**Who it is for**
- A consumer brand sells gadgets to teenagers and first-time pilots. It wants a small quadcopter drone with a camera that folds into a jacket pocket or backpack and is made under contract.

**Goals**
- Live picture on a phone, with radio links in the 2.4 GHz band.
- Folded, with its blades on: at most 180 x 180 x 80 mm.
- Mass with battery: at most 140 g.
- Hovers for 9 minutes on a 3.7 V supply, drawing about 17 W.
- Lifts at least 1.3 times its own weight on a full charge.
- The camera aims from level to at least 40 degrees down; setting it before take-off is enough.

**Handling**
- An arm opens or folds with at most 5 N at its end, and never folds in flight.
- An open arm takes 10 N at its rotor, upward or against its open position.
- It lands on carpet and short grass, with no blade lower than 15 mm above the ground.
- The battery comes out without tools and plugs into the brand's USB charging lead, which has a BT2.0 connector.
- Owners replace blades at home with one common tool at most.
- Dry, calm weather only.

**Business**
- 100,000 a year.
- Shop price about 40 euros, so at most 12 euros ex works.

**Maker**
- A plastic toy moulder with hand assembly.
- At most one moving slide in any mould.
- Semi-skilled assemblers, so no shimming or adjusting on the line.

# The design

**What hovering asks for**

I size the lift for 125 g, the sum of my estimates for the pieces, although my own aim for the finished craft is 110 g. Each rotor then carries 1.23 N / 4 = 0.31 N. With a 136 mm disc the ideal power is 0.31^1.5 / √(2 x 1.2 x 0.0145) = 0.9 W, or 3.6 W for four. If blades, gears and cheap motors together return about a fifth, the craft draws 17 W.

Ideal power rises as the disc shrinks. Blades of 100 mm would need 136/100 times as much, about 23 W, and 65 mm blades straight on the motor shafts about 36 W. Both break the power limit, so the rotors are large, slow and geared.

**Folding arms that pass each other**

A rigid frame with these rotors measures 188 x 199 mm over its pods, too large even with the blades off. The arms must fold.

If all four lay at one height, the front and rear arms would have to share the 95 mm between their hinges. Each reaches 74 mm past its hinge, so they would collide. Arms of 35 mm would fit, but the rotor axes would then stand about 129 mm apart across the body, and the 136 mm discs would overlap.

So the front arms lie above the parting plane of the body and the rear arms below it, with 1.5 mm between them. The front pair swings back 113 degrees and the rear pair forward 125 degrees. The pods stop about 1 mm from the flanks.

The rear arm is the front arm turned upside down. One arm mould and one cover mould serve all 400,000 arms a year, which helps the cost. The price is that the rear propellers hang below. The skids therefore hold the parting plane 46 mm up, and the lowest blade edge clears the ground by 18 mm. Before folding, the front blades are turned along their arms and the rear ones 30 degrees off theirs, because along the arm they would meet the skid legs.

**Motor, gear and rotor bearings**

Brushless motors would each need a three-phase controller, which the 12 euro limit discourages. I choose a 7 x 20 mm coreless brushed motor with a single transistor. A 9-tooth acetal pinion drives a 48-tooth nylon crown gear, 5.33 to 1.

I estimate hover at 4,500 rpm and 3.7 mN m, against a continuous rating of 4 mN m at the rotor. At 5,500 rpm, torque grows to 3.7 x (5,500/4,500)² = 5.5 mN m. That exceeds the continuous rating but not the 10 mN m peak, so full throttle is for bursts. A time limit on them isn't in the model yet, and the firmware needs one. Hover is only 0.3 mN m inside the rating, so the motor's heating has to be worked out too. Slits in the hump and cover let the rotor's wash blow round the can.

The stainless steel shaft runs in two flanged bronze bushes, one in each end of the arm's boss. Its head bears on one flange and the gear's hub on the other. The assembler presses the gear on against a 0.08 mm feeler, so no shims are needed.

**A hinge that clicks and holds**

Each arm turns on an 8 mm post moulded into a shell and tied by ribs to the lug's wall. A screwed cap keeps it there. A load of 10 N at 61.5 mm puts 10 x 61.5 / 5.45 = 113 N on the arm's stop tooth, so the tooth spans 64 degrees and meets a full rib at each end of its travel.

Friction alone would loosen with wear. A sprung acetal pin drops into a notch at each end instead. The notch lies 0.4 mm past the stop, so the pin stays on the flank and presses the arm against the stop. The spring gives 4.65 N/mm x 3 mm = 14 N. By the ramp alone the detent holds about 46 mN m, over four times the peak rotor torque.

**Shells, battery and skids**

The two body shells are ABS, moulded with walls of about 1.1 mm to save mass, and joined by a lip and six screws from below. The arms are ABS with 1 mm walls, and their mould needs one slide.

The battery is a 750 mAh pouch cell of 25.5 x 48 x 8 mm. It lies between foam pads in a belly bay behind a snap-in door. The BT2.0 pair has its own pocket ahead of the cell, and a pigtail of about 35 mm lets both halves come out to be parted.

The skids and propellers are polypropylene, which bends in a bad landing. Each skid is set by its front peg. Its rear socket and screw holes are 0.6 mm longer than wide, to take up moulding scatter over 73 mm.

**Camera by thumb**

A tilt motor would add cost, mass and wiring. The camera block turns on two trunnions between the shells, and rubber rings squeezed 0.2 mm hold it where it is set. A rib in the lower shell stops it at 45 degrees. The camera module and Wi-Fi board are bought, and a flat lead with a spare loop joins them.

**Boards and wires**

One flight board lies over the front of the battery bay, with the receiver, motion sensor, barometer and motor switches. The firmware holds the four motors to 8 A together. The electronics add 0.4 A, and 8.4 A is below the battery plug's 9 A.

The motor leads run inside the arm, round the hinge sleeve through a nib that pinches them, and into a chamber of the lug. The stop ribs wall that chamber off, so the tooth can't reach the wires. As the arm folds, the spare length loops there.

**Order of assembly and service**

Each arm is finished first: bushes, shaft, gear, pin, spring, motor and cover. The upper shell takes its lenses, film, trim, light boards and rear arms. The lower shell takes the video board, flight board, camera and front arms. Leads from the upper shell have 10 to 12 mm of slack for plugging in. Then the shells close, and the skids, propellers and battery follow. One M1.6 screw frees each propeller.

**Check against the brief**

- Folded size: met, about 158 x 155 x 72 mm over the blades, within 180 x 180 x 80 mm.
- Mass: 110 g aimed at and 125 g by addition, both under 140 g; to be confirmed by weighing.
- Hover time and power: to be tested. 0.75 Ah / 4.7 A gives 9.6 minutes to an empty cell, which is little margin. A lithium cell is normally stopped at about 80%, here 7.7 minutes, so I expect a miss: it needs about 0.9 Ah or a lower hover current. 4.7 A x 3.7 V is 17.4 W.
- Lift: to be tested. Four rotors at 0.45 N give 1.8 / 1.23 = 1.46 times the weight on a full cell. At 3.7 V I expect about 1.25, so the craft grows sluggish late in a charge. I accept that for the price.
- Folding force: to be tested, about 3 N expected with friction. Holding in flight: to be tested, though the ramp's margin is ample.
- 10 N on an open arm: to be tested. I estimate that the hinge bears about 15 N; the rim of the pivot cap is its weak spot, and its bending must be calculated before the moulds are cut.
- Camera tilt: met, 45 degrees against 40.
- Blade height: met, 18 mm against 15.
- Battery without tools, BT2.0 connector, and blades changed with a screwdriver: met.
- Radio links and picture: to be tested.
- Dry, calm use: accepted as a limit; the bushes and hinges have no seals.
- Tooling: met by moulded pieces with no more than one slide. Volume: not shown until cavities and cycle times for 400,000 arms a year are settled.
- Cost: not costed, so the 12 euros ex works stay open until parts, moulding and assembly are priced. Brushed motors, one arm for four places and a hand-set camera serve it.

design.py (build123d, millimetres) builds the pieces and their assembly, and ends with product, the parts list, where each made piece names the folder of its shop programs. Its other words: bodies: what moves as one, the first standing still; joins: how the copies of a body hold; joints: a tree, each at 0 in the pose drawn; holds_by: the pair that keeps a setting, or hand, or load; stops: copies that meet at the end of a range; couples: gears, screws, belts and cables; followers: pushed along until they touch; springs: their two ends; cables: drawn only; order: each copy with the way it comes from, and how far; show: about six seconds of the product at work; limbs: a latch, tab or flap that bends as part of its piece; yearly: how many are made in a year; spec: the ratings, loads, sizes and flows of such a product; turn: leaves its place by turning; drives: what moves each axis; balances: it walks, flies, swims or balances. Part 1 of 2:

FILE: design.py
"""Foldable camera quadcopter: two moulded shells, four folding arms with geared brushed rotors, a tilting nose camera and two loop skids."""

from functools import cache
from math import acos, cos, degrees, hypot, pi, radians, sin, tan

from build123d import *


# The nose points to -y, so +x is the aircraft's left. Heights of body pieces count from the parting plane of the shells.
PARTING = 46  # above the floor
FINE = 0.6  # draft of posts, ribs and cored holes
SHUT = 3  # draft of an edge at which the halves of a mould shut on each other
CORNER, ROOT = 0.5, 0.25  # inside corners between walls, and at the roots of ribs and bosses
LEAD_IN = 0.3
CUT = Mode.SUBTRACT
STAND = (Align.CENTER, Align.CENTER, Align.MIN)
HANG = (Align.CENTER, Align.CENTER, Align.MAX)

# Body
NOSE, TAIL, TOP, BELLY = -74.3, 58.2, 12.5, -12
FLANK = [(23.5, NOSE), (26.6, -34), (28.8, 33), (28.8, TAIL)]
NOSE_R, TAIL_R, FLANK_R = 10, 12, 40
BODY_DRAFT, TOP_EDGE, BELLY_EDGE = 4, 0.8, 1.6
WALL, ROOF, FLOOR, RIB = 1.1, 1.1, 1, 1.2
LIP, LIP_H, LIP_PLAY = 0.45, 0.5, 0.1
PLAY = 0.2  # across a moulded pin in its hole
SCOOP_ARC = [(18, TOP), (24, 9.8), (29, 2.6)]  # the shoulder across the waist
SCOOP_ENDS = [(-20, -26), (15.3, 31)]  # y at the shoulder's crest, and the slant in plan, of each end wall
SCOOP_SLOPE, SCOOP_R = 45, 3
BODY_SCREWS = [(19, -57.5), (21.6, -12), (19.5, 43)]
WELL_D, WELL_BORE, WELL_SEAT, BOSS_D, SPIGOT, BODY_PILOT_END = 5.7, 3.6, -2, 3.4, 0.8, 8.5
BODY_PILOT, BODY_CLEAR, SMALL_PILOT, LENS_PILOT, SMALL_CLEAR, PILOT_DEPTH = 1.35, 1.9, 1.1, 1.2, 1.6, 4.7  # for screws of 1.7 and 1.4
BODY_SCREW, SMALL_SCREW, HUB_SCREW = (1.7, 6, 3.2, 1.4, 1.35), (1.4, 5, 2.7, 1.15, 1.1), (1.6, 3, 3.2, 1.3, 0.2)  # thread, length, head, its height, point
VENT_Y, VENT_PITCH, VENT_COUNT, VENT_SIZE = -24.5, 4, 5, (1.6, 7)  # in the belly
BRACE_ENDS = [(28.4, 39), (27.8, 50.2)]  # in the front and the rear wall of a rear neck
FORK_AT, FORK_TIP = (12, 36), 6  # a fork under the roof grips each pair of rear motor leads

# Top panel and trim
PANEL = [(21.7, -60.6), (23.8, -36), (16.3, -20.4), (16.3, 16.2), (25.8, 31.8), (26, 46)]
PANEL_T = 0.125
TRIM = [(4, -34.5), (4, 26), (10.4, 37.4), (10.4, 46)]
TRIM_Z, TRIM_T = TOP, 1.1
GRIP_Y, GRIP_PITCH, GRIP_COUNT, GRIP_W, GRIP_H = -19.2, 4.2, 4, 2.2, 0.35
TRIM_SCREWS = [(0, -1.5), (0, 39)]
KEY_ROOT, KEY_Y, PLUNGER_D, KEY_GAP = -6, -25, 2.2, 0.5  # the ribbed end bends down as the power key
KEY_STOP_Y, KEY_STOP_GAP = -32.5, 1.8  # a peg lands on the board before the key is overbent
STUD_D, CUP_D, CUP_Z = 3, 5, 7.8

# Lenses and their light boards
LENS_BACK, LENS_SILL, LENS_EAR, LENS_STEP, LENS_PROUD, LENS_GAP = -60.8, 7.5, 3.6, (13.2, 15.2), 0.2, 0.15
TAIL_RIM, TONGUE_TOP = 1.9, 12.9
TONGUE_SILL = 6  # the tail lens runs down the back of the body
GATE_POCKET = (6, 1.4)  # room in the shell for the vestige of each lens's gate
LIGHT_X, NOSE_LIGHT, TAIL_LIGHT, LIGHT_Z = 11.5, -64.1, 50.4, 6.7
LIGHT_BOARD, LIGHT_PADS = (29, 6.4, 0.8), [(-1, -1.6), (1, -1.6)]
LENS_STUD, LENS_COLLAR, LEAD_HOLE, MOUNT_HOLE = 3.5, 5.8, 0.7, 1.7

# Hinges on the +x side: place, direction of the open arm, and travel to the folded one
FRONT_HINGE, FRONT_OPEN, FRONT_FOLD = (34, -50.7), -30, 113
REAR_HINGE, REAR_OPEN, REAR_FOLD = (38.2, 44.5), 37, -125
ARM_LIFT = 0.75  # the front arms lie so far above the parting plane and the rear ones so far below it: they fold past each other with twice that between them
BARREL_R, BARREL_H, BARREL_BORE, LUG_H, ARM_DRAFT, EDGE = 8.2, 8.7, 7.1, 8.6, 1, 0.5
NECK_L, NECK_W, NECK_RISE, NECK_WAY = BARREL_R + 4, 12.5, 2, 7
LUG_FLOOR = 1.2
CAP_D, LUG_CAP_D, CAP_T, CAP_Z = 15.6, 15, 1.1, BARREL_H + PLAY
CAP_PAD, CAP_PAD_D = 0.8, 7  # the pivot cap is so much thicker where it sits on its post; the arm's sleeve clears this pad and bears on the post alone
POST_D, POST_H, POST_WEB, SLEEVE_D = 8, CAP_Z - CAP_PAD, (2.2, 3.2), 10.8
WELL_MOUTH, CAP_STEM, CAP_HEX = 4.6, 2, 3.5  # a hexagon in the post keeps the pivot cap from turning
TOOTH_R, TOOTH_SPAN, TOOTH_TIP, STOP_T, LOW_RIBS = 6.85, 64, -3, (2.4, 1.3), 2  # hard stop: a tooth of the arm between two ribs of the lug
MOTOR_WIRE, WIRE_GRIP, WIRE_NOTCH = 1.1, 1, (2.8, 5.5)  # 26 AWG leads, and the gap that grips them
CLIP_ANGLE, CLIP_D = 120, 2  # a nib in the barrel pinches the motor leads

# Detent, in the arm's axes: a sprung pin clicks into a notch of the post at each end of the travel
NOTCH_R, NOTCH_Z, RAMP, NOSE_ROUND = 2.7, 2.7, 30, 1
NOTCH_PAST = 0.4  # each notch lies so far beyond its stop: the pin stays on the flank and presses the arm against the stop
PIN_W, PIN_Z, PIN_FOOT, PIN_SOLE, PIN_AHEAD, PIN_BACK = 4, (3, 7.3), (7.5, 9.7), 1.2, 0.5, 1.1  # the room ahead of the foot lets the pin take up the hinge's play
SPRING_WIRE, SPRING_D, SPRING_COILS, SPRING_FREE, SPRING_L = 0.6, 4, 7, 12, 9  # 14 N in the notch: 46 mN m by the ramp alone, and about 170 with friction
SPRING_Z, CHANNEL = 5.2, (PIN_FOOT[0] - PIN_AHEAD, PIN_FOOT[1] + SPRING_L)
TIE_X, TIE_Z = (8, CHANNEL[1] + RIB - 0.5), 4.5  # ribs from the pin's channel to the beam's walls; the motor leads pass under them

# Arm: x runs from the hinge to the rotor, z from the cover to the propeller
ARM_L, BEAM_W, BEAM_H, POD_R, POD_H, POD_BLEND = 61.5, 12, 8.4, 12.4, 12.5, 15
ARM_WALL = 1
HUMP_START, HUMP_R, POD_WINDOW, SPOKES, SPOKE_T, SPOKE_TOP = 26.5, 5, 9.4, 6, 1, 16
BOSS_R, BOSS_TOP, BOSS_STEP = 3.7, 17.5, (4, 14)
TUBE_R, TUBE_END, SPOKE_FOOT = 3.1, 7, 10.6  # boss and spokes go on under the deck, so one boss holds both bushes
SLOT_W, SLOT_Z = 4.6, (5.5, 6.9)
COVER_SCREWS, COVER_SEAT, COVER_PAD = [(23.5, 0), (50.6, 4.9), (50.6, -4.9)], 1.25, 2.25
COVER_PLAY, COVER_START, HEAD_BORE, SEAT_SLANT = 0.1, 7.4, 2.9, 112
HOOK_FACE, HOOK_T, HOOK_BARB = ARM_L + POD_R - ARM_WALL - 0.4, 1, 0.35
SLIT_X, SLIT_PITCH, SLIT_COUNT, SLIT_SIZE = 40.1, 4.4, 4, (1.8, 5.2)  # in the cover and in the hump: the rotor's wash blows through, round the motor

# Drive: 9 to 48 teeth of module 0.4 turn the rotor at 1 to 5.33 of the motor's speed
MOTOR_D, MOTOR_L, MOTOR_SHAFT, MOTOR_FACE, MOTOR_Z = 7, 20, 1, 49.9, 6.4  # coreless can motor 0720
MOTOR_FLOAT, SADDLE_X, SADDLE_T = 0.3, (31.3, 49.5), 1.1  # the can lies in two saddles at its ends, with air all round between them
MOTOR_PAD = (3, 7, 2.6)  # foam, squeezed 27%: it presses the can into the saddles and keeps it from turning
MODULE, PINION_TEETH, CROWN_TEETH, PRESSURE, SHIFT, BACKLASH = 0.4, 9, 48, 20, 0.3, 0.14
ADDENDUM, DEDENDUM = 0.9, 1.35
PINION_X, PINION_L, PINION_TIGHT = 51.1, 3, 0.04
RATIO = CROWN_TEETH / PINION_TEETH
CROWN_R, CROWN_BACK, CROWN_WEB, CROWN_ROOM = (9.15, 10.1), 10.1, 0.85, 0.45
CROWN_HOLES, CROWN_HOLE_D, CROWN_HOLE_R, CUP_R, CROWN_HUB = 6, 3.4, 6.7, 3.5, 2.1
CROWN_PITCH_Z = MOTOR_Z + MODULE * (PINION_TEETH / 2 + SHIFT)
BUSH, BUSH_TIGHT = (2, 4, 2, 5, 0.4), 0.03  # bore, outside, length under the flange, flange and its thickness; a flange lies on each end of the boss
END_FLOAT = 0.08  # between the shaft's head and the gear, which is pressed on against a feeler of this thickness
HUB_Z, HEAD_Z = (2.2, TUBE_END - BUSH[4] - END_FLOAT / 2), BOSS_TOP + BUSH[4] + END_FLOAT / 2
SHAFT_END, JOURNAL_PLAY, HEAD_D, HEX_AF = 2, 0.05, 3, 2.5
KNURL_D, KNURL_Z, KNURL_TIGHT = 1.9, (2.6, 6.3), 0.08  # the knurl passes through the bushes
SHAFT_TAP, TAP_PITCH, TAP_DEPTH, DRILL_DEPTH = 1.6, 0.35, 3.7, 4.6  # M1.6

# Propeller: z counts from the middle of its hub
PROP_Z, HUB_D, HUB_H, COLLAR_D, COLLAR_H, HEAD_SINK, SINK_D = 21.8, 7.6, 3, 5.5, 6, 1.3, 3.4
HUB_SEAT, HUB_CLAMP = PROP_Z + COLLAR_H / 2 - HEAD_SINK, 0.1  # the hexagon ends short, so the screw clamps the hub
HEX_Z = (PROP_Z - COLLAR_H / 2 + HEAD_SINK, HUB_SEAT - HUB_CLAMP)
# Rows: radius, leading edge (y, z), trailing edge (y, z), thickness, camber, thickness of the edges
BLADE_ROOT = [(1.5, (3.1, 0.1), (-3.1, -0.1), 2.5, 0, 2.1), (6.4, (3, 0.6), (-3.3, -0.6), 2.2, 0.15, 1.2), (11.3, (4.1, 1), (-4.6, -2), 1.7, 0.4, 0.7),
              (16.2, (5.6, 1.2), (-6.8, -3.7), 1.3, 0.65, 0.6), (21, (6.4, 1.1), (-9.2, -4.7), 1.1, 0.8, 0.55)]
BLADE_OUTER = [BLADE_ROOT[-1], (32.7, (6.2, 1), (-7.9, -3.8), 1, 0.7, 0.55), (44.4, (5.4, 0.9), (-6.9, -2.9), 0.95, 0.55, 0.55),
               (56.1, (4.3, 0.8), (-5.9, -2), 0.9, 0.45, 0.55), (67.8, (3, 0.7), (-4.9, -1), 0.8, 0.3, 0.55)]

# Skid: centre line in x and z, on the +x side
SKID_Y, SKID_SPAN, BAR_W, BAR_T = -8, 73, 4.6, 4.2
SKID_PEG, SKID_KNEE, SKID_ANKLE, SKID_RAIL, SKID_TOP, SKID_BEND, SKID_TURN = 21, 28, 40.8, 48.3, -12.3, 4.5, 4.2
PEG_D, PEG_L, PAD_D, PAD_CORE, PAD_TAB, PAD_WEB = 3, 5, 5.6, 2.4, 4.2, 1.2  # a peg locates each leg and a screw beside it holds it
SKID_FLOAT = 0.6  # the front peg sets the skid lengthwise; the rear socket and the screw holes are slots, so much longer than wide

# Camera: y and z count from its pivot
PIVOT_Y, CAMERA_W, CAMERA_TOP, CAMERA_GAP, TILT = NOSE + 4, 13.7, 3.25, 0.15, 45
CAMERA_FACE = PIVOT_Y - NOSE - 0.2
LENS_Z, RING_D, RING_H, EYE_D = -2.9, 8.6, 0.8, 4.4
CAMERA_BACK, CAMERA_WALL, CAMERA_SCREW_Z = 2.8, 1.15, -9.6
TRUNNION_D, TRUNNION_X, RING_CORD, RING_SQUEEZE = 2.5, 9.3, 1, 0.2
SENSOR, SENSOR_T, LENS_BARREL = 8, 2.4, 6.5
FLAT_LEAD_Z, FLAT_LEAD_SLOT, FLAT_LEAD_BEND, GUIDE_L = LENS_Z + 2.6, (6.5, 1.2), 3, 9
CAMERA_ROOM, CHEEK_L, TILT_RIB_W, TILT_RIB_TOP = 10.6, 6.4, 14, -4.6

# Battery, its bay and door
BAY_X, BAY_Y, BAY_ROOF, BAY_WALL, BAY_GAP = 14, (-18.5, 52.5), -1, 1, 4.4
BAY_RIB_Y, BAY_WINDOWS, BAY_WINDOW_W = (-14, 12, 41), [(-8.5, 14), (12, 20), (40.5, 19)], 24  # the windows by their middle and length
CELL, FOAM, FOAM_FITTED = (25.5, 48, 8), (18, 7, 3), 2  # pouch cell 802545 with its protection board; a pad lies over it and at each end
CELL_Y = BAY_Y[1] - FOAM_FITTED - CELL[1] / 2
BULKHEAD_Y, BULKHEAD_SILL = CELL_Y - CELL[1] / 2 - FOAM_FITTED - RIB / 2, -6  # the cell's leads pass under this sill to the pocket of the plugs
DOOR_PLAY, DOOR_TAB_X, DOOR_TAB_W, DOOR_TAB_L, LATCH_W, LATCH_H, LATCH_T, LATCH_LOOP = 0.15, 8, 5, 1.3, 14, 8.5, 1, 3.8
BARB, BARB_PLAY, THUMB_H, DOOR_RIB = 0.7, 0.15, 1, (0.9, 3.5)
SUPPLY_SOCKET, SUPPLY_GRIP, SUPPLY_WIRE, SUPPLY_BEND = (5.9, 8, 4), 6, 1.5, 4.5  # BT2.0 pair; the socket hangs on a pigtail and comes out with the cell
SUPPLY_MOUTH = (0.5, -11.5)

# Flight board and video board
BOARD_X, BOARD_Y, BOARD_Z, BOARD_T, BOARD_CORNER = 18.5, (-34, 16), 1, 0.8, 1
AERIAL_AT = (-16.5, -9)
BOARD_SCREWS = [(15.8, -22), (15.8, 4)]
MOTOR_SOCKET_X, LIGHT_SOCKET_X, VIDEO_SOCKET_X, SOCKET_INSET = 13.5, -4.4, 4.4, 0.8
MOTOR_SOCKET, LIGHT_SOCKET, VIDEO_SOCKET = (6.75, 6.1, 2), (4, 4.25, 2.9), (5, 4.25, 2.9)  # Pico-Lock 1.5 2-way, JST SH 2-way and SH 3-way, side entry
PLUG_OUT, PLUG_TIGHT, SOCKET_BACK = 1.2, 0.03, 1.2
SUPPLY_AT, SUPPLY_PITCH, SUPPLY_HOLE = (8.8, -2.5), 2, 1.1
SWITCH_H, SWITCH_TRAVEL = 2.5, 0.25  # tact switch PTS810
VIDEO, VIDEO_Y, VIDEO_RIB_Y, TAPE = (20, 30, 1), -40, 10, (14, 22, 1)
SHIELD, SHIELD_Y, FLAT_SOCKET, FLAT_SOCKET_Y = (15, 16, 1.8), 4, (10, 3.6, 1.4), -12.8


def both(points):
    """The points, and their mirror images on the -x side."""
    return [*points, *((-x, y) for x, y in reversed(points))]


def polar(radius, angle, centre=(0, 0)):
    return (centre[0] + radius * cos(radians(angle)), centre[1] + radius * sin(radians(angle)))


def slope(angle):
    return tan(radians(angle))


def pull(outline, start, end, draft=FINE, mode=Mode.ADD):
    """Extrudes an outline along z from start, where it is largest, to end."""
    prism = extrude(outline, abs(end - start), dir=(0, 0, 1), taper=draft, mode=Mode.PRIVATE)
    add(Pos(0, 0, start) * (prism if end > start else prism.mirror(Plane.XY)), mode=mode)


def posts(places, d, start, end, mode=Mode.ADD, draft=FINE):
    """Round posts or cored holes along z, d across at start and drafted toward end."""
    height = abs(end - start)
    with Locations(*(Location((x, y, start), (180 * (end < start), 0, 0)) for x, y in places)):
        if draft:
            Cone(d / 2, d / 2 - height * slope(draft), height, align=STAND, mode=mode)
        else:
            Cylinder(d / 2, height, align=STAND, mode=mode)


def pads(places, width, length, radius=0):
    with BuildSketch() as outline:
        with Locations(*places):
            RectangleRounded(width, length, radius) if radius else Rectangle(width, length)
    return outline.sketch


def span(start, end, width):
    """A strip along x."""
    return pads([((start + end) / 2, 0)], end - start, width)


def slots(places, length, width, angle=0):
    with BuildSketch() as outline:
        with Locations(*places):
            SlotOverall(length, width, rotation=angle)
    return outline.sketch


def shape(points, radius=0, grow=0, plane=Plane.XY):
    with BuildSketch(plane) as outline:
        turn = sum(a[0] * b[1] - a[1] * b[0] for a, b in zip(points, [*points[1:], points[0]]))
        Polygon(*(points if turn > 0 else points[::-1]), align=None)
        if grow:
            offset(amount=grow, kind=Kind.INTERSECTION)
        if radius:
            fillet(outline.vertices(), radius)
    return outline.sketch


def rib(start, end, thick):
    with BuildSketch() as outline:
        SlotCenterPoint((Vector(start) + Vector(end)) / 2, end, thick)
    return outline.sketch


def hexagon(across):
    with BuildSketch() as outline:
        RegularPolygon(across / 2, 6, major_radius=False, rotation=30)
    return outline.sketch


def wedge(apex, half):
    """The corners of a detent notch, or of the pin's nose, which points to the hinge's axis."""
    return [(apex[0] + half * slope(RAMP), apex[1] - half), apex, (apex[0] + half * slope(RAMP), apex[1] + half)]


def sector(inner, outer, middle, span, centre=(0, 0), grow=0):
    """A piece of a ring."""
    with BuildSketch() as outline:
        with BuildLine():
            a, b = middle - span / 2, middle + span / 2
            CenterArc(centre, outer, a, span)
            CenterArc(centre, inner, a, span)
            for end in (a, b):
                Line(polar(inner, end, centre), polar(outer, end, centre))
        make_face()
        if grow:
            offset(amount=grow, kind=Kind.INTERSECTION)
    return outline.sketch


def upright(profile, at, size, start, draft=FINE):
    """A hook or spring that stands on a wall: its side profile, with drafted flanks."""
    with BuildPart() as standing:
        extrude(profile, max(size), both=True)
        pull(pads([at], *size), start, start + 10, draft, Mode.INTERSECT)
    return standing.part


def level(part, z):
    """The edges that lie at that height."""
    return part.edges().filter_by(lambda e: all(abs(e.position_at(t).Z - z) < 1e-3 for t in (0, 0.5, 1)))


def inside_corners(part, where):
    """The sharp inside edges for which where(x, y, z) holds at their middle."""
    sides = {}
    for face in part.faces():
        for edge in face.edges():
            middle = edge.position_at(0.5)
            if where(*middle):
                sides.setdefault(edge, []).append(face.normal_at(middle))
    return [edge for edge, normals in sides.items() if len(normals) == 2 and normals[1].cross(normals[0]).dot(edge.tangent_at(0.5)) > 0.5]


def plan_distance(x, y, place):
    """How far a point lies from a place on the +x side, or from its mirror image."""
    return hypot(abs(x) - place[0], y - place[1])


# ---------------------------------------------------------------- body


def body_plan(inset=0):
    with BuildSketch() as plan:
        Polygon(*both(FLANK), align=None)
        if inset:
            offset(amount=-inset, kind=Kind.INTERSECTION)
        corners = plan.vertices().sort_by(Axis.Y)
        for first, last, radius in ((0, 2, NOSE_R), (2, 6, FLANK_R), (6, 8, TAIL_R)):
            fillet([plan.vertices().sort_by_distance(c)[0] for c in corners[first:last]], radius - inset)
    return plan.sketch


def scoop(depth=0):
    """What the waist takes from the +x shoulder: a rounded shoulder between two sloping end walls."""
    arc = Edge.make_three_point_arc(*SCOOP_ARC)
    centre, crest = arc.arc_center, SCOOP_ARC[0][0]
    with BuildPart() as hollow:
        with BuildSketch(Plane.XZ):
            with Locations((crest - 2, 0)):
                Rectangle(14, TOP + 1, align=(Align.MIN, Align.MIN))
            with Locations(centre):
                Circle(arc.radius - depth, mode=CUT)
        extrude(amount=60, both=True)
        for y, slant in SCOOP_ENDS:
            lean = radians(SCOOP_SLOPE)
            inward = Vector(cos(radians(slant)), -sin(radians(slant)), 0)
            normal = inward * sin(lean) + Vector(0, 0, cos(lean))
            split(bisect_by=Plane(Vector(crest, y, TOP) - normal * depth, z_dir=normal))
        valleys = hollow.faces().filter_by(GeomType.CYLINDER)[0].edges().filter_by(lambda e: e.geom_type != GeomType.LINE)
        fillet(valleys, SCOOP_R + depth)
    return hollow.part


@cache
def dome(inset=0, top=TOP):
    """The upper body without its waist; an inset gives the room inside, or a lens that stands proud."""
    with BuildPart() as body:
        pull(body_plan(inset), 0, top, BODY_DRAFT)
        fillet(level(body, top), max(TOP_EDGE - inset, CORNER))
    return body.part


@cache
def tub(inset=0, bottom=BELLY):
    """The lower body; an inset gives the room inside."""
    with BuildPart() as body:
        pull(body_plan(inset), 0, bottom, BODY_DRAFT)
        fillet(level(body, bottom), BELLY_EDGE - inset)
    return body.part


def lug_plan(hinge):
    with BuildSketch() as plan:
        with Locations(hinge):
            Circle(BARREL_R)
            Rectangle(NECK_L, NECK_W, align=(Align.MAX, Align.CENTER))
        fillet(plan.vertices().filter_by(lambda v: 0 < hinge[0] - v.X < NECK_L - 1), 3)
    return plan.sketch


@cache
def lug(hinge, way):
    """A hinge lug and its neck on the +x side, above (way 1) or below (way -1) the parting plane."""
    x, y = hinge
    root, foot, height = x - NECK_L, x - LUG_CAP_D / 2 - 0.2, LUG_H - ARM_LIFT
    with BuildPart() as ear:
        pull(lug_plan(hinge), 0, height + NECK_RISE + 1, ARM_DRAFT)
        with BuildSketch(Plane.XZ.offset(-y)) as side:
            Polygon((root - 1, height + NECK_RISE + 0.5), (foot, height), (x + 10, height), (x + 10, 20), (root - 1, 20), align=None)
            fillet(side.vertices().sort_by_distance((foot, height, 0))[0], 2)
        extrude(amount=10, both=True, mode=CUT)
        fillet([e for e in ear.edges() if min(v.Z for v in e.vertices()) > height - 0.1 and e.center().X > root + 0.5
                and any(abs(f.normal_at().Z) < 0.1 and e in f.edges() for f in ear.faces())], EDGE)
    return ear.part if way > 0 else ear.part.mirror(Plane.XY)


def lugs(shell, hinge, way):
    """Both lugs of a shell: each neck is rounded into the wall, and each rim stands past the parting plane."""
    add(pair(lug(hinge, way)))
    fillet(inside_corners(shell, lambda x, y, z: plan_distance(x, y, hinge) < NECK_L + 1), CORNER)
    for rim in pair(lug_plan(hinge) - body_plan(-LIP_PLAY)):
        pull(rim, 0, -way * ARM_LIFT, 0)


@cache
def lug_room(hinge, way):
    """The hollow of a lug, and a wire way from it to the body."""
    x, y = hinge
    rim, deep = -way * ARM_LIFT, way * (LUG_H - ARM_LIFT - LUG_FLOOR)
    with BuildPart() as room:
        posts([hinge], 2 * BARREL_BORE, rim, deep, draft=ARM_DRAFT)
        pull(pads([(x - 9, y)], 10, NECK_WAY), rim, deep, ARM_DRAFT)
    return room.part


def pivot(travel):
    """The post on which an arm turns, and its ribs to the lug's wall: x lies along the open arm, and z rises from the lug's rim.

    The two high ribs stop the arm's tooth, and wall it off from the motor leads behind them.
    """
    root, inner, outer = LUG_FLOOR - LUG_H, POST_D / 2 - 1.5, BARREL_BORE + 0.3
    with BuildPart() as post:
        posts([(0, 0)], POST_D - 0.1, NOTCH_Z, POST_H)
        for angle, past in ((0, -NOTCH_PAST), (travel, NOTCH_PAST)):
            pull(Rot(0, 0, angle) * shape(wedge((NOTCH_R, past), POST_D / 2), NOSE_ROUND / 2), POST_H, NOTCH_Z, mode=CUT)
        fillet(post.edges().filter_by(lambda e: e.geom_type != GeomType.LINE and e.bounding_box().size.Z > 1 and Vector(e.center().X, e.center().Y).length > NOTCH_R + 1), NOSE_ROUND)
        chamfer(level(post, POST_H), LEAD_IN)
        posts([(0, 0)], POST_D - 2 * root * slope(FINE), root, NOTCH_Z)
        for angle, beyond in ((-TOOTH_SPAN / 2, -1), (travel + TOOTH_SPAN / 2, 1)):
            stop = shape([(inner, 0), (outer, 0), (outer, beyond * STOP_T[1]), (inner, beyond * STOP_T[0])], grow=-root * slope(FINE))
            pull(Rot(0, 0, angle) * stop, root, -PLAY)
        for k in range(1, LOW_RIBS + 1):
            pull(Rot(0, 0, k * (travel + TOOTH_SPAN) / (LOW_RIBS + 1) - TOOTH_SPAN / 2) * span(inner, outer, RIB), root, TOOTH_TIP - LEAD_IN)
        pull(hexagon(CAP_HEX), POST_H, POST_WEB[1], mode=CUT)
        posts([(0, 0)], BODY_CLEAR, POST_WEB[1], root, CUT, 0)
    return post.part


def pivot_posts(shell, hinge, way, opened, travel):
    """Both posts of a shell, rounded with their ribs into the lug, each with the well of the screw that holds its pivot cap."""
    add(pair(Pos(*hinge, -way * ARM_LIFT) * Rot(0, 0, opened) * Rot(90 + 90 * way, 0, 0) * pivot(abs(travel))))
    fillet(inside_corners(shell, lambda x, y, z: POST_D / 2 - 0.1 < plan_distance(x, y, hinge) < NECK_L - 2 and ARM_LIFT < way * z < LUG_H - ARM_LIFT - 1), CORNER)
    posts(both([hinge]), WELL_MOUTH, way * (LUG_H - ARM_LIFT), -way * (POST_WEB[0] + ARM_LIFT), CUT)


def pair(solid):
    return [solid, solid.mirror(Plane.YZ)]


def trim_outline(grow=0):
    return shape(both(TRIM), 0.8 + grow, grow)


@cache
def nose_window(gap=0, reach=30):
    """The part of the nose that the blue lens takes."""
    inner, outer = LENS_STEP
    with BuildPart() as window:
        with BuildSketch(Plane.XZ.offset(-LENS_BACK)) as front:
            Polygon(*both([(inner + gap, LENS_SILL), (outer + gap, LENS_EAR), (reach, LENS_EAR), (reach, TOP + 2)]), align=None)
            fillet(front.vertices().filter_by(lambda v: abs(v.X) < 20), 1.5)
        extrude(amount=reach)
        split(bisect_by=Plane((0, LENS_BACK - gap, TOP + 2), z_dir=(0, -1, slope(2))))
    return window.part


def tongue_section(gap=0):
    half = TRIM[-1][0] - gap
    return shape(both([(half - 0.2, TONGUE_SILL), (half, TOP + 1)]), plane=Plane.XZ.offset(-PANEL[-1][1] - 0.1 - gap))


def tail_outline(gap=0):
    with BuildSketch() as outline:
        add(body_plan(TOP * slope(BODY_DRAFT) + TAIL_RIM + gap))
        split(bisect_by=Plane((0, PANEL[-1][1] + 0.1 + gap, 0), z_dir=(0, 1, 0)))
    return outline.sketch


def light_screws(y):
    return both([(LIGHT_X, y)])


def camera_opening(depth, end):
    """The gap for the camera, that far into the nose, from the parting plane up or down."""
    with BuildPart() as gap:
        pull(pads([(0, NOSE)], CAMERA_W + 2 * CAMERA_GAP + 0.2, 2 * depth), 0, end)
    return gap.part


def cheeks(root):
    """The ribs that hold the camera's trunnions, outlined at their root on the floor or under the lens."""
    return pads(both([(CAMERA_W / 2 + RING_CORD - RING_SQUEEZE + 0.5, PIVOT_Y - 0.5)]), 1 + abs(root) * 2 * slope(FINE), CHEEK_L)


def trunnion_bores():
    with Locations((0, PIVOT_Y, 0)):
        Cylinder((TRUNNION_D + PLAY) / 2, 2 * TRUNNION_X + 1, rotation=(0, 90, 0))


def lip_ring(inset, height):
    with BuildPart() as ring:
        pull(body_plan(inset), 0, height, BODY_DRAFT)
    return ring.part


@cache
def rear_braces():
    """Ribs from both walls of a rear neck to the screw boss; the motor leads pass a notch in the front one."""
    boss, ends = BODY_SCREWS[-1], BRACE_ENDS
    with BuildSketch() as outline:
        add([rib(boss, end, RIB + TOP * slope(FINE)) for end in ends])
        fillet(outline.vertices().sort_by_distance((boss[0] + BOSS_D / 2, boss[1], 0))[0], 2 * CORNER)
    with BuildPart() as braces:
        pull(outline.sketch, TOP, PLAY)
        pull(pads([tuple((a + b) / 2 for a, b in zip(boss, ends[0]))], WIRE_NOTCH[0], NECK_W / 2), 0, WIRE_NOTCH[1], mode=CUT)
    return braces.part


@cache
def upper_room():
    """The inside of the upper shell, between its bosses and ribs."""
    under = TOP - ROOF
    with BuildPart() as room:
        add(dome(WALL, under))
        add(pair(scoop(WALL)), mode=CUT)
        add(lip_ring(WALL - LIP - LIP_PLAY, LIP_H + LIP_PLAY))
        add(pair(lug_room(REAR_HINGE, 1)))
        add(camera_opening(2, CAMERA_TOP + CAMERA_GAP))
        pull(cheeks(LENS_SILL - 1), LENS_SILL - 1, 0, mode=CUT)
        trunnion_bores()
        posts(both(BODY_SCREWS), BOSS_D + 2 * TOP * slope(FINE), TOP, 0, CUT)
        add(pair(rear_braces()), mode=CUT)
        pull(pads(both([(FORK_AT[0], FORK_AT[1] + way * (WIRE_GRIP + RIB) / 2) for way in (-1, 1)]), 3, RIB), under, FORK_TIP, mode=CUT)
    return room.part


def make_upper_shell():
    under, bosses = TOP - ROOF, both(BODY_SCREWS)
    with BuildPart() as shell:
        add(dome())
        add(pair(scoop()), mode=CUT)
        lugs(shell, REAR_HINGE, 1)
        add(upper_room(), mode=CUT)
        pivot_posts(shell, REAR_HINGE, 1, REAR_OPEN, REAR_FOLD)
        # Rounded corners: behind the waist, along the rear braces, and at the roots of bosses and forks
        fillet(inside_corners(shell, lambda x, y, z: z > LIP_H + 1 and BOARD_Y[0] - 1 < y < FORK_AT[1] - 2 and plan_distance(x, y, BODY_SCREWS[1]) > BOSS_D), CORNER)
        fillet(inside_corners(shell, lambda x, y, z: z > WIRE_NOTCH[1] + 0.1 and y > LENS_BACK), ROOT)
        # Spigots and pilot holes of the body screws
        posts(bosses, BOSS_D, 0, -SPIGOT)
        posts(bosses, BODY_PILOT, -SPIGOT, BODY_PILOT_END, CUT)
        # Slot of the key and cups of the trim
        pull(pads([(0, (TRIM[0][1] - 0.3 + KEY_ROOT) / 2)], 2 * TRIM[0][0] + 0.5, KEY_ROOT - TRIM[0][1] + 0.3, 1), TOP, under - 0.1, 0, CUT)
        posts(TRIM_SCREWS, CUP_D + PLAY, under + 0.1, CUP_Z - 1)
        posts(TRIM_SCREWS, STUD_D + 0.05 + PLAY, TRIM_Z, CUP_Z, CUT)
        posts(TRIM_SCREWS, SMALL_CLEAR, CUP_Z, CUP_Z - 1, CUT, 0)
        # Openings of the lenses
        add(nose_window(), mode=CUT)
        pull(tail_outline(), TOP, under - 0.5, 0, CUT)
        extrude(tongue_section(), TAIL, dir=(0, 1, 0), mode=CUT)
        pull(pads([(0, LENS_BACK), (0, PANEL[-1][1])], *GATE_POCKET, CORNER), TOP, under - 0.5, 0, CUT)  # under panel and trim
        # Brackets and collars between each lens and its light board
        for y, inward in ((NOSE_LIGHT, 1), (TAIL_LIGHT, -1)):
            pull(slots(light_screws(y + 2.6 * inward), LENS_COLLAR + 5.6, LENS_COLLAR + 0.4, 90), under, under - 1, 0)
            posts(light_screws(y), LENS_COLLAR, under - 1, LIGHT_Z)
            posts(light_screws(y), LENS_STUD + PLAY, under, LIGHT_Z, CUT)
    return shell.part


def skid_pegs(inward=0):
    return both([(SKID_PEG, SKID_Y + way * (SKID_SPAN / 2 - inward)) for way in (-1, 1)])


def peg_sockets(d):
    """Round for the front pegs and long for the rear ones."""
    front, rear = (both([(SKID_PEG, SKID_Y + way * SKID_SPAN / 2)]) for way in (-1, 1))
    with BuildSketch() as outline:
        with Locations(*front):
            Circle(d / 2)
        add(slots(rear, d + SKID_FLOAT, d, 90))
    return outline.sketch


def bay_outline(grow=0):
    return pads([(0, sum(BAY_Y) / 2)], 2 * (BAY_X + grow), BAY_Y[1] - BAY_Y[0] + 2 * grow, 1.5 + grow)


def bay_gaps():
    """The gaps in the bay's end walls for the door's tabs and latch; their edges lean."""
    inside = BELLY + FLOOR
    lean = -2 * inside * slope(SHUT)
    with BuildPart() as gaps:
        pull(pads(both([(DOOR_TAB_X, BAY_Y[1] + BAY_WALL)]), DOOR_TAB_W + 0.8 + lean, BAY_GAP), 0, inside, SHUT)
        pull(pads([(0, BAY_Y[0] - BAY_WALL)], LATCH_W + 1.8 + lean, BAY_GAP), 0, inside, SHUT)
    return gaps.part


def tilt_stop():
    """Where the lower back edge of the camera stands at full tilt."""
    return PIVOT_Y + (CAMERA_BACK + CAMERA_WALL) * cos(radians(TILT)) - BELLY * sin(radians(TILT))


@cache
def lower_room():
    """The inside of the lower shell, round the battery bay, the screw wells and the ribs."""
    inside, seat = BELLY + FLOOR, SKID_TOP + BAR_T / 2
    with BuildPart() as room:
        add(tub(WALL, inside))
        add(pair(lug_room(FRONT_HINGE, -1)))
        add(camera_opening(CAMERA_ROOM, BELLY))
        pull(cheeks(BELLY), BELLY, 0, mode=CUT)
        trunnion_bores()
        pull(pads([(0, tilt_stop() + RIB / 2)], TILT_RIB_W, RIB + 2 * (TILT_RIB_TOP - inside) * slope(FINE)), inside, TILT_RIB_TOP, mode=CUT)
        pull(bay_outline(BAY_WALL), inside, BAY_ROOF + 1, mode=CUT)
        # Gaps in the bay for the door's tabs and latch, and windows in its roof
        add(bay_gaps())
        for y, length in BAY_WINDOWS:
            pull(pads([(0, y)], BAY_WINDOW_W, length, 1), 0, BAY_ROOF, 0)
        posts(both(BODY_SCREWS), WELL_D + 0.25, inside, 0, CUT)
        posts(both(BOARD_SCREWS), STUD_D + 0.25, inside, 0, CUT)
        pull(pads([(x + 3 * x / abs(x), y) for x, y in skid_pegs(PAD_TAB / 2)], PAD_D + 8.4, PAD_D + PAD_TAB + SKID_FLOAT + 2.4, 2), inside, seat + RIB, 0, CUT)
        pull(peg_sockets(PEG_D + 2.4), seat + RIB, seat + PEG_L + LEAD_IN, mode=CUT)
        posts(skid_pegs(PAD_TAB), BOSS_D + 0.4, seat + RIB, seat + PEG_L + LEAD_IN, CUT)
        brace = rib(BODY_SCREWS[0], (FLANK[0][0] + WALL, FRONT_HINGE[1] - (NECK_W + NECK_WAY) / 4), RIB - inside * slope(FINE))
        for outline in pair(brace):  # from each front neck to its screw well
            pull(outline, inside, 0, mode=CUT)
        # Corner ribs of the video board
        pull(pads(both([(VIDEO[0] / 2 + 0.65, VIDEO_Y + way * VIDEO_RIB_Y) for way in (-1, 1)]), 1, 5), inside, inside + TAPE[2] + 1.4, 0, CUT)
    return room.part


@cache
def battery_bay():
    """The room for the battery and its plugs, open to the belly: a bulkhead parts them, and ribs guide the cell and stop the door."""
    with BuildPart() as bay:
        pull(bay_outline(), BELLY, BAY_ROOF)
        pull(pads(both([(BAY_X, y) for y in BAY_RIB_Y]), 2 * BAY_X - CELL[0] - 0.5, RIB), BAY_ROOF, BELLY + FLOOR + DOOR_RIB[1], mode=CUT)
        for width, end in ((2 * BAY_X + 1, BULKHEAD_SILL), (FOAM[0] + 1, BELLY + FLOOR)):
            pull(pads([(0, BULKHEAD_Y)], width, RIB), BAY_ROOF, end, mode=CUT)
    return bay.part


def make_lower_shell():
    inside, seat, wells = BELLY + FLOOR, SKID_TOP + BAR_T / 2, both(BODY_SCREWS)
    with BuildPart() as lip:
        add(lip_ring(WALL - LIP, LIP_H))
        pull(body_plan(WALL), 0, LIP_H, 0, CUT)
        pull(pads([(0, NOSE)], 2 * TRUNNION_X + 2, 10), 0, LIP_H, 0, CUT)
        for x, y in (FRONT_HINGE, REAR_HINGE):
            pull(pads([(0, y)], 2 * x, NECK_W + 1), 0, LIP_H, 0, CUT)
    with BuildPart() as aprons:  # they close the wire ways of the rear lugs
        pull(pads(both([(FLANK[-1][0] + 0.4, REAR_HINGE[1])]), 2.2, NECK_WAY - 2 * PLAY), 0, -RIB, 0)
        posts(both([REAR_HINGE]), 2 * BARREL_R + 0.5, 0, -RIB, CUT, 0)
    with BuildPart() as shell:
        add([tub(), aprons.part])
        lugs(shell, FRONT_HINGE, -1)
        add(lower_room(), mode=CUT)
        add(lip.part)
        pivot_posts(shell, FRONT_HINGE, -1, FRONT_OPEN, FRONT_FOLD)
        # Rounded corners: round the foot of the bay, then at the roots of wells, ribs and skid seats
        fillet(inside_corners(shell, lambda x, y, z: z < inside / 2 + 0.1 and abs(x) < BOARD_SCREWS[0][0] + 0.3 and y > BOARD_SCREWS[0][1] - STUD_D
                              or plan_distance(x, y, BOARD_SCREWS[1]) < STUD_D and z < inside / 2), CORNER)
        fillet(inside_corners(shell, lambda x, y, z: z < inside / 3 and (abs(x) > CAMERA_W / 2 + 1 or y > NOSE + CAMERA_ROOM)
                              and not any(plan_distance(x, y, peg) < PAD_D / 2 + 0.4 and z > seat for peg in skid_pegs() + skid_pegs(PAD_TAB))), ROOT)
        posts(both(BOARD_SCREWS), STUD_D - 0.1, 0, BOARD_Z)
        posts(both(BOARD_SCREWS), SMALL_PILOT, BOARD_Z, BOARD_Z - PILOT_DEPTH, CUT)
        add(battery_bay(), mode=CUT)
        fillet(inside_corners(shell, lambda x, y, z: abs(z - BAY_ROOF) < 0.01 and abs(x) < BAY_X and BAY_Y[0] < y < BAY_Y[1]), CORNER)
        # Screw wells, skid sockets and vents
        posts(wells, WELL_BORE + 0.2, BELLY, WELL_SEAT, CUT)
        posts(wells, BOSS_D + PLAY, 0, -SPIGOT, CUT, 0)
        posts(wells, BODY_CLEAR, -SPIGOT, WELL_SEAT, CUT, 0)
        pull(slots([(x + 4 * x / abs(x), y) for x, y in skid_pegs()], PAD_D + 8 + PLAY, PAD_D + PLAY), BELLY, seat, 0, CUT)
        pull(slots(skid_pegs(PAD_TAB / 2), PAD_D + PAD_TAB + SKID_FLOAT + PLAY, PAD_D + PLAY, 90), BELLY, seat, 0, CUT)
        pull(peg_sockets(PEG_D + PLAY), seat, seat + PEG_L + LEAD_IN, mode=CUT)
        posts(skid_pegs(PAD_TAB), BODY_PILOT, seat, seat + PEG_L + LEAD_IN, CUT)
        vents = [((k - (VENT_COUNT - 1) / 2) * VENT_PITCH, VENT_Y) for k in range(VENT_COUNT)]
        pull(slots(vents, VENT_SIZE[1], VENT_SIZE[0], 90), BELLY, inside, 0, CUT)
    return shell.part


def lens_studs(y):
    """Studs under a lens; the screws of the light board draw them down."""
    posts(light_screws(y), LENS_STUD, TOP - ROOF, LIGHT_Z)
    posts(light_screws(y), LENS_PILOT, LIGHT_Z, TOP - ROOF, CUT)


def make_nose_lens():
    with BuildPart() as lens:
        add(dome(-LENS_PROUD, TOP + LENS_PROUD))
        add(dome(WALL, TOP - ROOF), mode=CUT)
        add(nose_window(LENS_GAP), mode=Mode.INTERSECT)
        lens_studs(NOSE_LIGHT)
    return lens.part


def make_tail_lens():
    under = TOP - ROOF
    with BuildPart() as lens:
        add(dome(-LENS_PROUD, TONGUE_TOP))
        add(dome(WALL, under), mode=CUT)
        extrude(tongue_section(LENS_GAP), TAIL, dir=(0, 1, 0), mode=Mode.INTERSECT)
        pull(tail_outline(LENS_GAP), under, TOP + 0.1, 0)
        lens_studs(TAIL_LIGHT)
    return lens.part


def panel_blank():
    with BuildSketch() as blank:
        add(shape(both(PANEL), 0.8))
        add(trim_outline(0.25), mode=CUT)
        add(pads([(0, TRIM[-1][1])], 2 * TRIM[-1][0] + 0.5, 4), mode=CUT)
    return blank.sketch


def make_top_panel():
    with BuildPart() as panel:
        extrude(panel_blank(), PANEL_T, dir=(0, 0, 1))
    return panel.part


def make_top_trim():
    top = TRIM_Z + TRIM_T
    with BuildPart() as trim:
        pull(trim_outline(), TRIM_Z, top, 3)
        fillet(level(trim, top), 0.3)
        ribs = [(0, GRIP_Y + (k - (GRIP_COUNT - 1) / 2) * GRIP_PITCH) for k in range(GRIP_COUNT)]
        pull(pads(ribs, 2 * TRIM[0][0] - 0.8, GRIP_W, 0.5), top, top + GRIP_H, 30)
        # Studs, and the plunger and stop peg of the power key
        posts(TRIM_SCREWS, STUD_D + 0.05, TRIM_Z, CUP_Z)
        posts(TRIM_SCREWS, SMALL_PILOT, CUP_Z, TRIM_Z, CUT)
        posts([(0, KEY_Y)], PLUNGER_D, TRIM_Z, BOARD_Z + BOARD_T + SWITCH_H + KEY_GAP, draft=1.5)
        posts([(0, KEY_STOP_Y)], PLUNGER_D, TRIM_Z, BOARD_Z + BOARD_T + KEY_STOP_GAP, draft=1.5)
    return trim.part


def cap_disc(d):
    with BuildPart() as disc:
        Cylinder(d / 2, CAP_T, align=STAND)
        fillet(level(disc, CAP_T), EDGE)
    return disc.part


def make_pivot_cap():
    stem = POST_WEB[1] - CAP_Z
    with BuildPart() as cap:
        add(cap_disc(CAP_D))
        # Pad, hexagon stem and pilot hole
        posts([(0, 0)], CAP_PAD_D, 0, -CAP_PAD)
        pull(hexagon(CAP_HEX - PLAY), -CAP_PAD, stem)
        chamfer(level(cap, stem), LEAD_IN)
        posts([(0, 0)], BODY_PILOT, stem, 0, CUT)
    return cap.part


def make_lug_cap():
    with BuildPart() as cap:
        add(cap_disc(LUG_CAP_D))
        posts([(0, 0)], WELL_MOUTH - PLAY, 0, -CAP_STEM)  # centres the cap in the screw well
        chamfer(level(cap, -CAP_STEM), LEAD_IN)
        posts([(0, 0)], WELL_MOUTH - PLAY - 2 * FLOOR, -CAP_STEM, 0, CUT)
    return cap.part


def skid_line():
    """The centre line of a leg: under the belly, down and outward, and level again at the foot."""
    low = BAR_T / 2 - PARTING
    with BuildLine(Plane.XZ) as line:
        FilletPolyline((SKID_PEG, SKID_TOP), (SKID_KNEE, SKID_TOP), (SKID_ANKLE, low), (SKID_RAIL - SKID_TURN, low), radius=SKID_BEND)
    return line.line


def make_skid():
    low, half, seat = BAR_T / 2 - PARTING, SKID_SPAN / 2, SKID_TOP + BAR_T / 2
    ends, tabs, screws = ([(SKID_PEG, way * (half - inward)) for way in (-1, 1)] for inward in (0, PAD_TAB / 2, PAD_TAB))
    with BuildPart() as skid:
        with BuildLine() as path:
            add(Pos(0, -half, 0) * skid_line())
            RadiusArc((SKID_RAIL - SKID_TURN, -half, low), (SKID_RAIL, SKID_TURN - half, low), -SKID_TURN)
            Line((SKID_RAIL, SKID_TURN - half, low), (SKID_RAIL, 0, low))
        with BuildSketch(Plane.YZ.offset(SKID_PEG)):
            with Locations((-half, SKID_TOP)):
                SlotOverall(BAR_W, BAR_T)
        sweep(path=path.line)
        mirror(about=Plane.XZ)
        # Pads with their pegs and sunk screws
        pull(slots(tabs, PAD_D + PAD_TAB, PAD_D, 90), SKID_TOP - BAR_T / 2, seat, 0)
        posts(ends, PEG_D, seat, seat + PEG_L, draft=0)
        chamfer(level(skid, seat + PEG_L), 0.4)
        posts(ends, PAD_CORE, SKID_TOP - BAR_T / 2, seat - PAD_WEB, CUT)
        pull(slots(screws, WELL_BORE + SKID_FLOAT - PLAY, WELL_BORE, 90), SKID_TOP - BAR_T / 2, seat - PAD_WEB, mode=CUT)
        pull(slots(screws, BODY_CLEAR + SKID_FLOAT, BODY_CLEAR, 90), seat - PAD_WEB, seat, 0, CUT)
    return skid.part


def latch_profile():
    """The door's latch in y and z: a hairpin spring with a barb over the shell's floor."""
    front, top, crown = BAY_Y[0] + DOOR_PLAY, BELLY + FLOOR, BELLY + LATCH_H
    root, barb = front + LATCH_LOOP, BAY_Y[0] - BARB
    return [(root + 0.1, top), (root - 0.05, crown - 0.7), (root - 0.75, crown), (front + 1, crown), (front + 0.3, crown - 0.7), (front + 0.1, top + 2.1), (barb, top + BARB_PLAY + 0.3),
            (barb, top + BARB_PLAY), (front, top + BARB_PLAY), (front, BELLY), (front + LATCH_T, BELLY), (front + LATCH_T + 0.35, crown - LATCH_T), (root - LATCH_T - 0.1, crown - LATCH_T), (root - LATCH_T + 0.05, top)]


def make_battery_door():
    front, back, top = BAY_Y[0] + DOOR_PLAY, BAY_Y[1] - DOOR_PLAY, BELLY + FLOOR
    with BuildPart() as door:
        pull(bay_outline(-DOOR_PLAY), BELLY, top, 0)
        pull(pads([(0, front)], LATCH_W + 2, 2 * (LATCH_LOOP - LATCH_T + 0.05)), BELLY, top, 0, CUT)
        pull(pads(both([(DOOR_TAB_X, back)]), DOOR_TAB_W, 2 * DOOR_TAB_L), top, top + 1, 0)
        pull(pads(both([(BAY_X - DOOR_PLAY - DOOR_RIB[0] / 2, sum(BAY_Y) / 2)]), DOOR_RIB[0], BAY_Y[1] - BAY_Y[0] - 6), top, top + DOOR_RIB[1])
        add(upright(shape(latch_profile(), plane=Plane.YZ), (0, front), (LATCH_W, 12), BELLY, SHUT))
        pull(pads([(0, front + LATCH_T / 2)], LATCH_W, LATCH_T), BELLY, BELLY - THUMB_H, 0)  # the thumb draws the latch back by this tab
        fillet(inside_corners(door, lambda x, y, z: z > top - 0.01 and front + LATCH_T < y < back - 0.1), CORNER)
    return door.part


# ---------------------------------------------------------------- arms and rotors


def arm_plan(inset=0, start=0, sunk=0.06):
    """Beam and pod, blended into each other; the blend runs out just inside the pod's drum."""
    with BuildSketch() as plan:
        with Locations((start, 0)):
            Rectangle(ARM_L - start, BEAM_W - 2 * inset, align=(Align.MIN, Align.CENTER))
        with Locations((ARM_L, 0)):
            Circle(POD_R - inset - sunk)
        fillet(plan.vertices().filter_by(lambda v: v.X > ARM_L / 2 and abs(v.Y) > 1), POD_BLEND + inset)
    return plan.sketch


def hump(radius):
    """The motor's housing on the beam, with a domed end."""
    with BuildPart() as housing:
        with BuildSketch(Plane.XY.offset(MOTOR_Z)):
            with BuildLine():
                CenterArc((HUMP_START, 0), radius, 90, 90)
                Polyline((HUMP_START - radius, 0), (ARM_L - POD_WINDOW, 0), (ARM_L - POD_WINDOW, radius), (HUMP_START, radius))
            make_face()
        revolve(axis=Axis((0, 0, MOTOR_Z), (1, 0, 0)), revolution_arc=180)
    return housing.part


def toward_wall(width):
    """Slots that run from the two screws beside the motor out to the arm's wall."""
    with BuildSketch() as outline:
        with Locations(polar(1, SEAT_SLANT, COVER_SCREWS[1])):
            SlotCenterToCenter(2, width, rotation=SEAT_SLANT)
        mirror(about=Plane.XZ)
    return outline.sketch


def slits():
    return slots([(SLIT_X + (k - (SLIT_COUNT - 1) / 2) * SLIT_PITCH, 0) for k in range(SLIT_COUNT)], SLIT_SIZE[1], SLIT_SIZE[0], 90)

def pin_window():
    """The way of the detent pin's nose through the sleeve; it opens through the roof, under the pivot cap. Its mouth and its back lean."""
    sill, width = PIN_Z[0] - PLAY / 2, PIN_W + PLAY + 0.05
    lean = (BARREL_H - sill) * slope(SHUT)
    with BuildPart() as window:
        pull(span(NOTCH_R + 2 * lean, BARREL_R, width), BARREL_H, sill)
        pull(span(0, CHANNEL[0] + PLAY / 2 + lean, BEAM_W), BARREL_H, sill, SHUT, Mode.INTERSECT)
        pull(span(NOTCH_R, POST_D / 2, width + 2 * lean), BARREL_H, sill, SHUT)
    return window.part


def tooth_tip():
    """The part of the stop tooth that runs in the lug; its corners clear the rounded roots of the stop ribs."""
    with BuildSketch() as outline:
        add(sector(POST_D / 2 + 0.05, TOOTH_R, 0, TOOTH_SPAN))
        outer, inner = outline.vertices().group_by(Axis.X)[::-1]
        fillet(inner, CORNER + 0.1)
        fillet(outline.vertices().filter_by(lambda v: v.X > outer[0].X - 0.01), CORNER - 0.2)
    return outline.sketch


def cover_seats():
    """The sunk seats of the cover's screw heads."""
    with BuildPart() as seats:
        posts(COVER_SCREWS[:1], HEAD_BORE, 0, COVER_SEAT, draft=0)
        pull(toward_wall(HEAD_BORE), 0, COVER_SEAT, 0)
    return seats.part


@cache
def arm_room():
    """The inside of an arm, between its bosses, motor ribs and pivot sleeve."""
    pod, deck = [(ARM_L, 0)], POD_H - ARM_WALL
    with BuildPart() as drums:
        posts(pod, 2 * (POD_R - ARM_WALL), 0, deck, draft=ARM_DRAFT)
        posts([(0, 0)], 2 * BARREL_BORE, 0, BARREL_H - ARM_WALL, draft=ARM_DRAFT)
        fillet(level(drums, deck) + level(drums, BARREL_H - ARM_WALL), CORNER)
    with BuildPart() as room:
        pull(arm_plan(ARM_WALL), 0, BEAM_H - ARM_WALL, ARM_DRAFT)
        fillet(level(room, BEAM_H - ARM_WALL), CORNER)
        add([drums.part, hump(HUMP_R - ARM_WALL)])
        pull(pads([(x, 0) for x in SADDLE_X], SADDLE_T, BEAM_W), POD_H, MOTOR_Z, mode=CUT)
        add(hump(MOTOR_D / 2))
        pull(pads([(MOTOR_FACE - MOTOR_L / 2 + way * (MOTOR_L + MOTOR_FLOAT + 1.05) / 2, 0) for way in (-1, 1)], 1.05, MOTOR_D + 0.6), POD_H, MOTOR_Z + 2.3, 0, CUT)
        posts(COVER_SCREWS[:1], STUD_D + 0.2, POD_H, COVER_PAD, CUT)
        pull(toward_wall(STUD_D + 0.25), POD_H, COVER_PAD, mode=CUT)
        posts(pod, 2 * (CROWN_R[1] + CROWN_ROOM + deck * slope(FINE)), 0, deck)
        posts(COVER_SCREWS, SMALL_PILOT, COVER_PAD, COVER_PAD + PILOT_DEPTH)
    return room.part


def make_arm():
    pod, deck, under = [(ARM_L, 0)], POD_H - ARM_WALL, BARREL_H - ARM_WALL
    with BuildPart() as beam:
        pull(arm_plan(), 0, BEAM_H, ARM_DRAFT)
        fillet(level(beam, BEAM_H), EDGE)
    with BuildPart() as drums:
        posts(pod, 2 * POD_R, 0, POD_H, draft=ARM_DRAFT)
        posts([(0, 0)], 2 * BARREL_R, 0, BARREL_H, draft=ARM_DRAFT)
        fillet(level(drums, POD_H), EDGE)
        fillet(level(drums, BARREL_H), 0.3)
    with BuildPart() as cage:
        with BuildSketch(Plane.XZ):
            rim = POD_R - ARM_WALL / 2
            Polygon((TUBE_R - 0.2, SPOKE_FOOT), (rim, SPOKE_FOOT), (rim, deck), (POD_WINDOW + 0.8, POD_H), (BOSS_R - 0.2, SPOKE_TOP), (TUBE_R - 0.2, SPOKE_TOP), align=None)
        revolve(axis=Axis.Z)
        with BuildSketch(mode=Mode.PRIVATE) as star:
            with PolarLocations(POD_R / 2 + 1, SPOKES):
                Rectangle(POD_R - 2, SPOKE_T + 0.05)
        with BuildPart(mode=Mode.INTERSECT):
            pull(star.sketch, deck, SPOKE_TOP + 0.3)
            pull(star.sketch, deck, SPOKE_FOOT, 0)
    with BuildPart() as boss:
        posts([(0, 0)], 2 * BOSS_STEP[0], deck, BOSS_STEP[1], draft=ARM_DRAFT)
        fillet(level(boss, BOSS_STEP[1]), 0.2)
        posts([(0, 0)], 2 * BOSS_R, BOSS_STEP[1], BOSS_TOP, draft=ARM_DRAFT)
        fillet(level(boss, BOSS_TOP), 0.4)
        posts([(0, 0)], 2 * TUBE_R, deck, TUBE_END)
        posts([(0, 0)], BUSH[1] - 0.3, TUBE_END, BOSS_TOP, CUT)
        for end, way in ((TUBE_END, 1), (BOSS_TOP, -1)):
            posts([(0, 0)], BUSH[1] - BUSH_TIGHT, end, end + way * (BUSH[2] + PLAY), CUT, 0)
            chamfer(level(boss, end).sort_by(SortBy.RADIUS)[0], 0.2)
    with BuildPart() as arm:
        add([beam.part, drums.part, hump(HUMP_R)])
        add(arm_room(), mode=CUT)
        pull(slits(), POD_H, BEAM_H + EDGE, 0, CUT)
        posts(pod, 2 * POD_WINDOW, POD_H, deck, CUT, 0)
        with Locations(*pod):
            add([cage.part, boss.part])
        with Locations((ARM_L + POD_R, 0, SLOT_Z[0])):
            Box(4, SLOT_W, SLOT_Z[1] - SLOT_Z[0], align=STAND, mode=CUT)
        # Pivot sleeve with its stop tooth and the nibs for the motor leads
        posts([(0, 0)], SLEEVE_D + 2 * under * slope(FINE), under, 0)
        pull(sector(POST_D / 2 - 0.5, TOOTH_R, 0, TOOTH_SPAN, grow=under * slope(FINE)), under, 0)
        pull(tooth_tip(), 0, TOOTH_TIP)
        posts([polar(BARREL_BORE - under * slope(ARM_DRAFT) - WIRE_GRIP - CLIP_D / 2, way * CLIP_ANGLE) for way in (1, -1)], CLIP_D, under, ARM_WALL)
        # Channel of the detent pin and its spring, tied to the beam's walls; the cover lies on it
        pull(span(POST_D / 2 - 0.5, CHANNEL[1] + RIB, PIN_W + 2 * RIB), under, ARM_WALL)
        pull(pads([(x, 0) for x in TIE_X], ARM_WALL, BEAM_W - ARM_WALL), under, TIE_Z)
        # Rounded roots of the sleeve, the channel, its ties and the rear saddle
        fillet(inside_corners(arm, lambda x, y, z: abs(z - under) < 0.01 and x < POST_D / 2), ROOT)
        fillet(inside_corners(arm, lambda x, y, z: TIE_X[0] < x < SADDLE_X[0] + SADDLE_T and z > TIE_Z + 0.1 and abs(z - BEAM_H) > 0.01 and hypot(x - COVER_SCREWS[0][0], y) > STUD_D), ROOT)
        pull(span(*CHANNEL, PIN_W + PLAY + 0.1), ARM_WALL, BEAM_H - ARM_WALL, mode=CUT)
        add(pin_window(), mode=CUT)
        posts([(0, 0)], POST_D + PLAY - 2 * TOOTH_TIP * slope(FINE), TOOTH_TIP, BARREL_H, CUT)
    return arm.part


def make_arm_cover():
    face, (sill, lintel) = HOOK_FACE, SLOT_Z
    barb = POD_R - ARM_WALL - sill * slope(ARM_DRAFT) + HOOK_BARB
    tip = ARM_L + barb + 0.05
    hook = [(face - HOOK_T, ARM_WALL), (face, ARM_WALL), (face - 0.05, sill + 0.1), (tip, sill + 0.1), (tip, sill + 0.45), (face - 0.1, lintel + 0.1), (face - HOOK_T + 0.06, lintel + 0.1)]
    with BuildPart() as blank:
        pull(arm_plan(ARM_WALL + COVER_PLAY, COVER_START, 0), 0, MOTOR_Z + 0.5, ARM_DRAFT)
    with BuildPart() as catch:  # its barb is rounded to the pod's wall
        add(upright(shape(hook, plane=Plane.XZ), (face, 0), (6, SLOT_W - 0.5), ARM_WALL))
        posts([(ARM_L, 0)], 2 * barb, 0, POD_H, Mode.INTERSECT, 0)
    with BuildPart() as cover:
        pull(arm_plan(ARM_WALL + COVER_PLAY, COVER_START, 0), 0, ARM_WALL, ARM_DRAFT)
        posts([(0, 0)], 2 * (BARREL_R + COVER_PLAY), 0, ARM_WALL, CUT, 0)  # clear of the lug's rim
        # Screw pads, motor saddles, and a rib that keeps the detent spring in its channel and stops the pin
        posts(COVER_SCREWS, HEAD_BORE + 2 * ARM_WALL, ARM_WALL, COVER_PAD, draft=0)
        pull(pads([(x, 0) for x in SADDLE_X], SADDLE_T, MOTOR_D - 0.2), ARM_WALL, MOTOR_Z - 2.5)
        pull(span(PIN_FOOT[1] + PIN_BACK, CHANNEL[1] - 0.5, ARM_WALL), ARM_WALL, SPRING_Z - SPRING_D / 2 - PLAY, 0)
        add(blank.part, mode=Mode.INTERSECT)
        with Locations((MOTOR_FACE - MOTOR_L / 2, 0, MOTOR_Z)):
            Cylinder(MOTOR_D / 2, MOTOR_L + 1, rotation=(0, 90, 0), mode=CUT)
        add(catch.part)
        # Sunk screw heads and cooling slits
        add(cover_seats(), mode=CUT)
        posts(COVER_SCREWS, SMALL_CLEAR, COVER_SEAT, COVER_PAD, CUT, 0)
        pull(slits(), 0, ARM_WALL, 0, CUT)
    return cover.part


def pin_pocket():
    with BuildPart() as pocket:
        pull(slots([(PIN_FOOT[1] - 3, 0)], PIN_W - 0.4, PIN_W - 2 * RIB), PIN_Z[1], PIN_Z[0] + RIB)
    return pocket.part


def make_detent_pin():
    """A wedge with a rounded nose; its foot keeps it in the arm until the arm is on its post."""
    (low, top), (toe, heel) = PIN_Z, PIN_FOOT
    apex = NOTCH_R + NOTCH_PAST * slope(RAMP) + (POST_H - top) * slope(FINE) / cos(radians(RAMP))
    with BuildPart() as pin:
        pull(shape([*wedge((apex, 0), PIN_W / 2), (heel, PIN_W / 2), (heel, -PIN_W / 2)]), top, low)
        fillet(pin.edges().sort_by(Axis.X)[0], NOSE_ROUND)
        chamfer(level(pin, low).sort_by(Axis.X)[:3], LEAD_IN)  # the nose rides onto the post's chamfer as the arm goes on
        pull(span(toe - (top - PIN_SOLE) * slope(FINE), heel, PIN_W), top, PIN_SOLE)
        add(pin_pocket(), mode=CUT)
    return pin.part


def make_detent_spring():
    with BuildPart() as spring:
        Cylinder(SPRING_D / 2, SPRING_L, align=STAND)
        Cylinder(SPRING_D / 2 - SPRING_WIRE, SPRING_L, align=STAND, mode=CUT)
    return spring.part


def blade_line(row, lift):
    """Points across a blade from the trailing to the leading edge: its top (lift 1), mean line (0) or underside (-1)."""
    x, (lead_y, lead_z), (trail_y, trail_z), thick, camber, edge = row
    points = []
    for t in (0, 0.25, 0.5, 0.75, 1):
        belly = 4 * t * (1 - t)
        points.append((x, trail_y + t * (lead_y - trail_y), trail_z + t * (lead_z - trail_z) + camber * belly + lift * (edge + (thick - edge) * belly) / 2))
    return points


def blade_section(row):
    top, under = blade_line(row, 1), blade_line(row, -1)
    with BuildLine() as outline:
        Spline(*top)
        Line(top[-1], under[-1])
        Spline(*under[::-1])
        Line(under[0], top[0])
    return Face(Wire(outline.edges()))
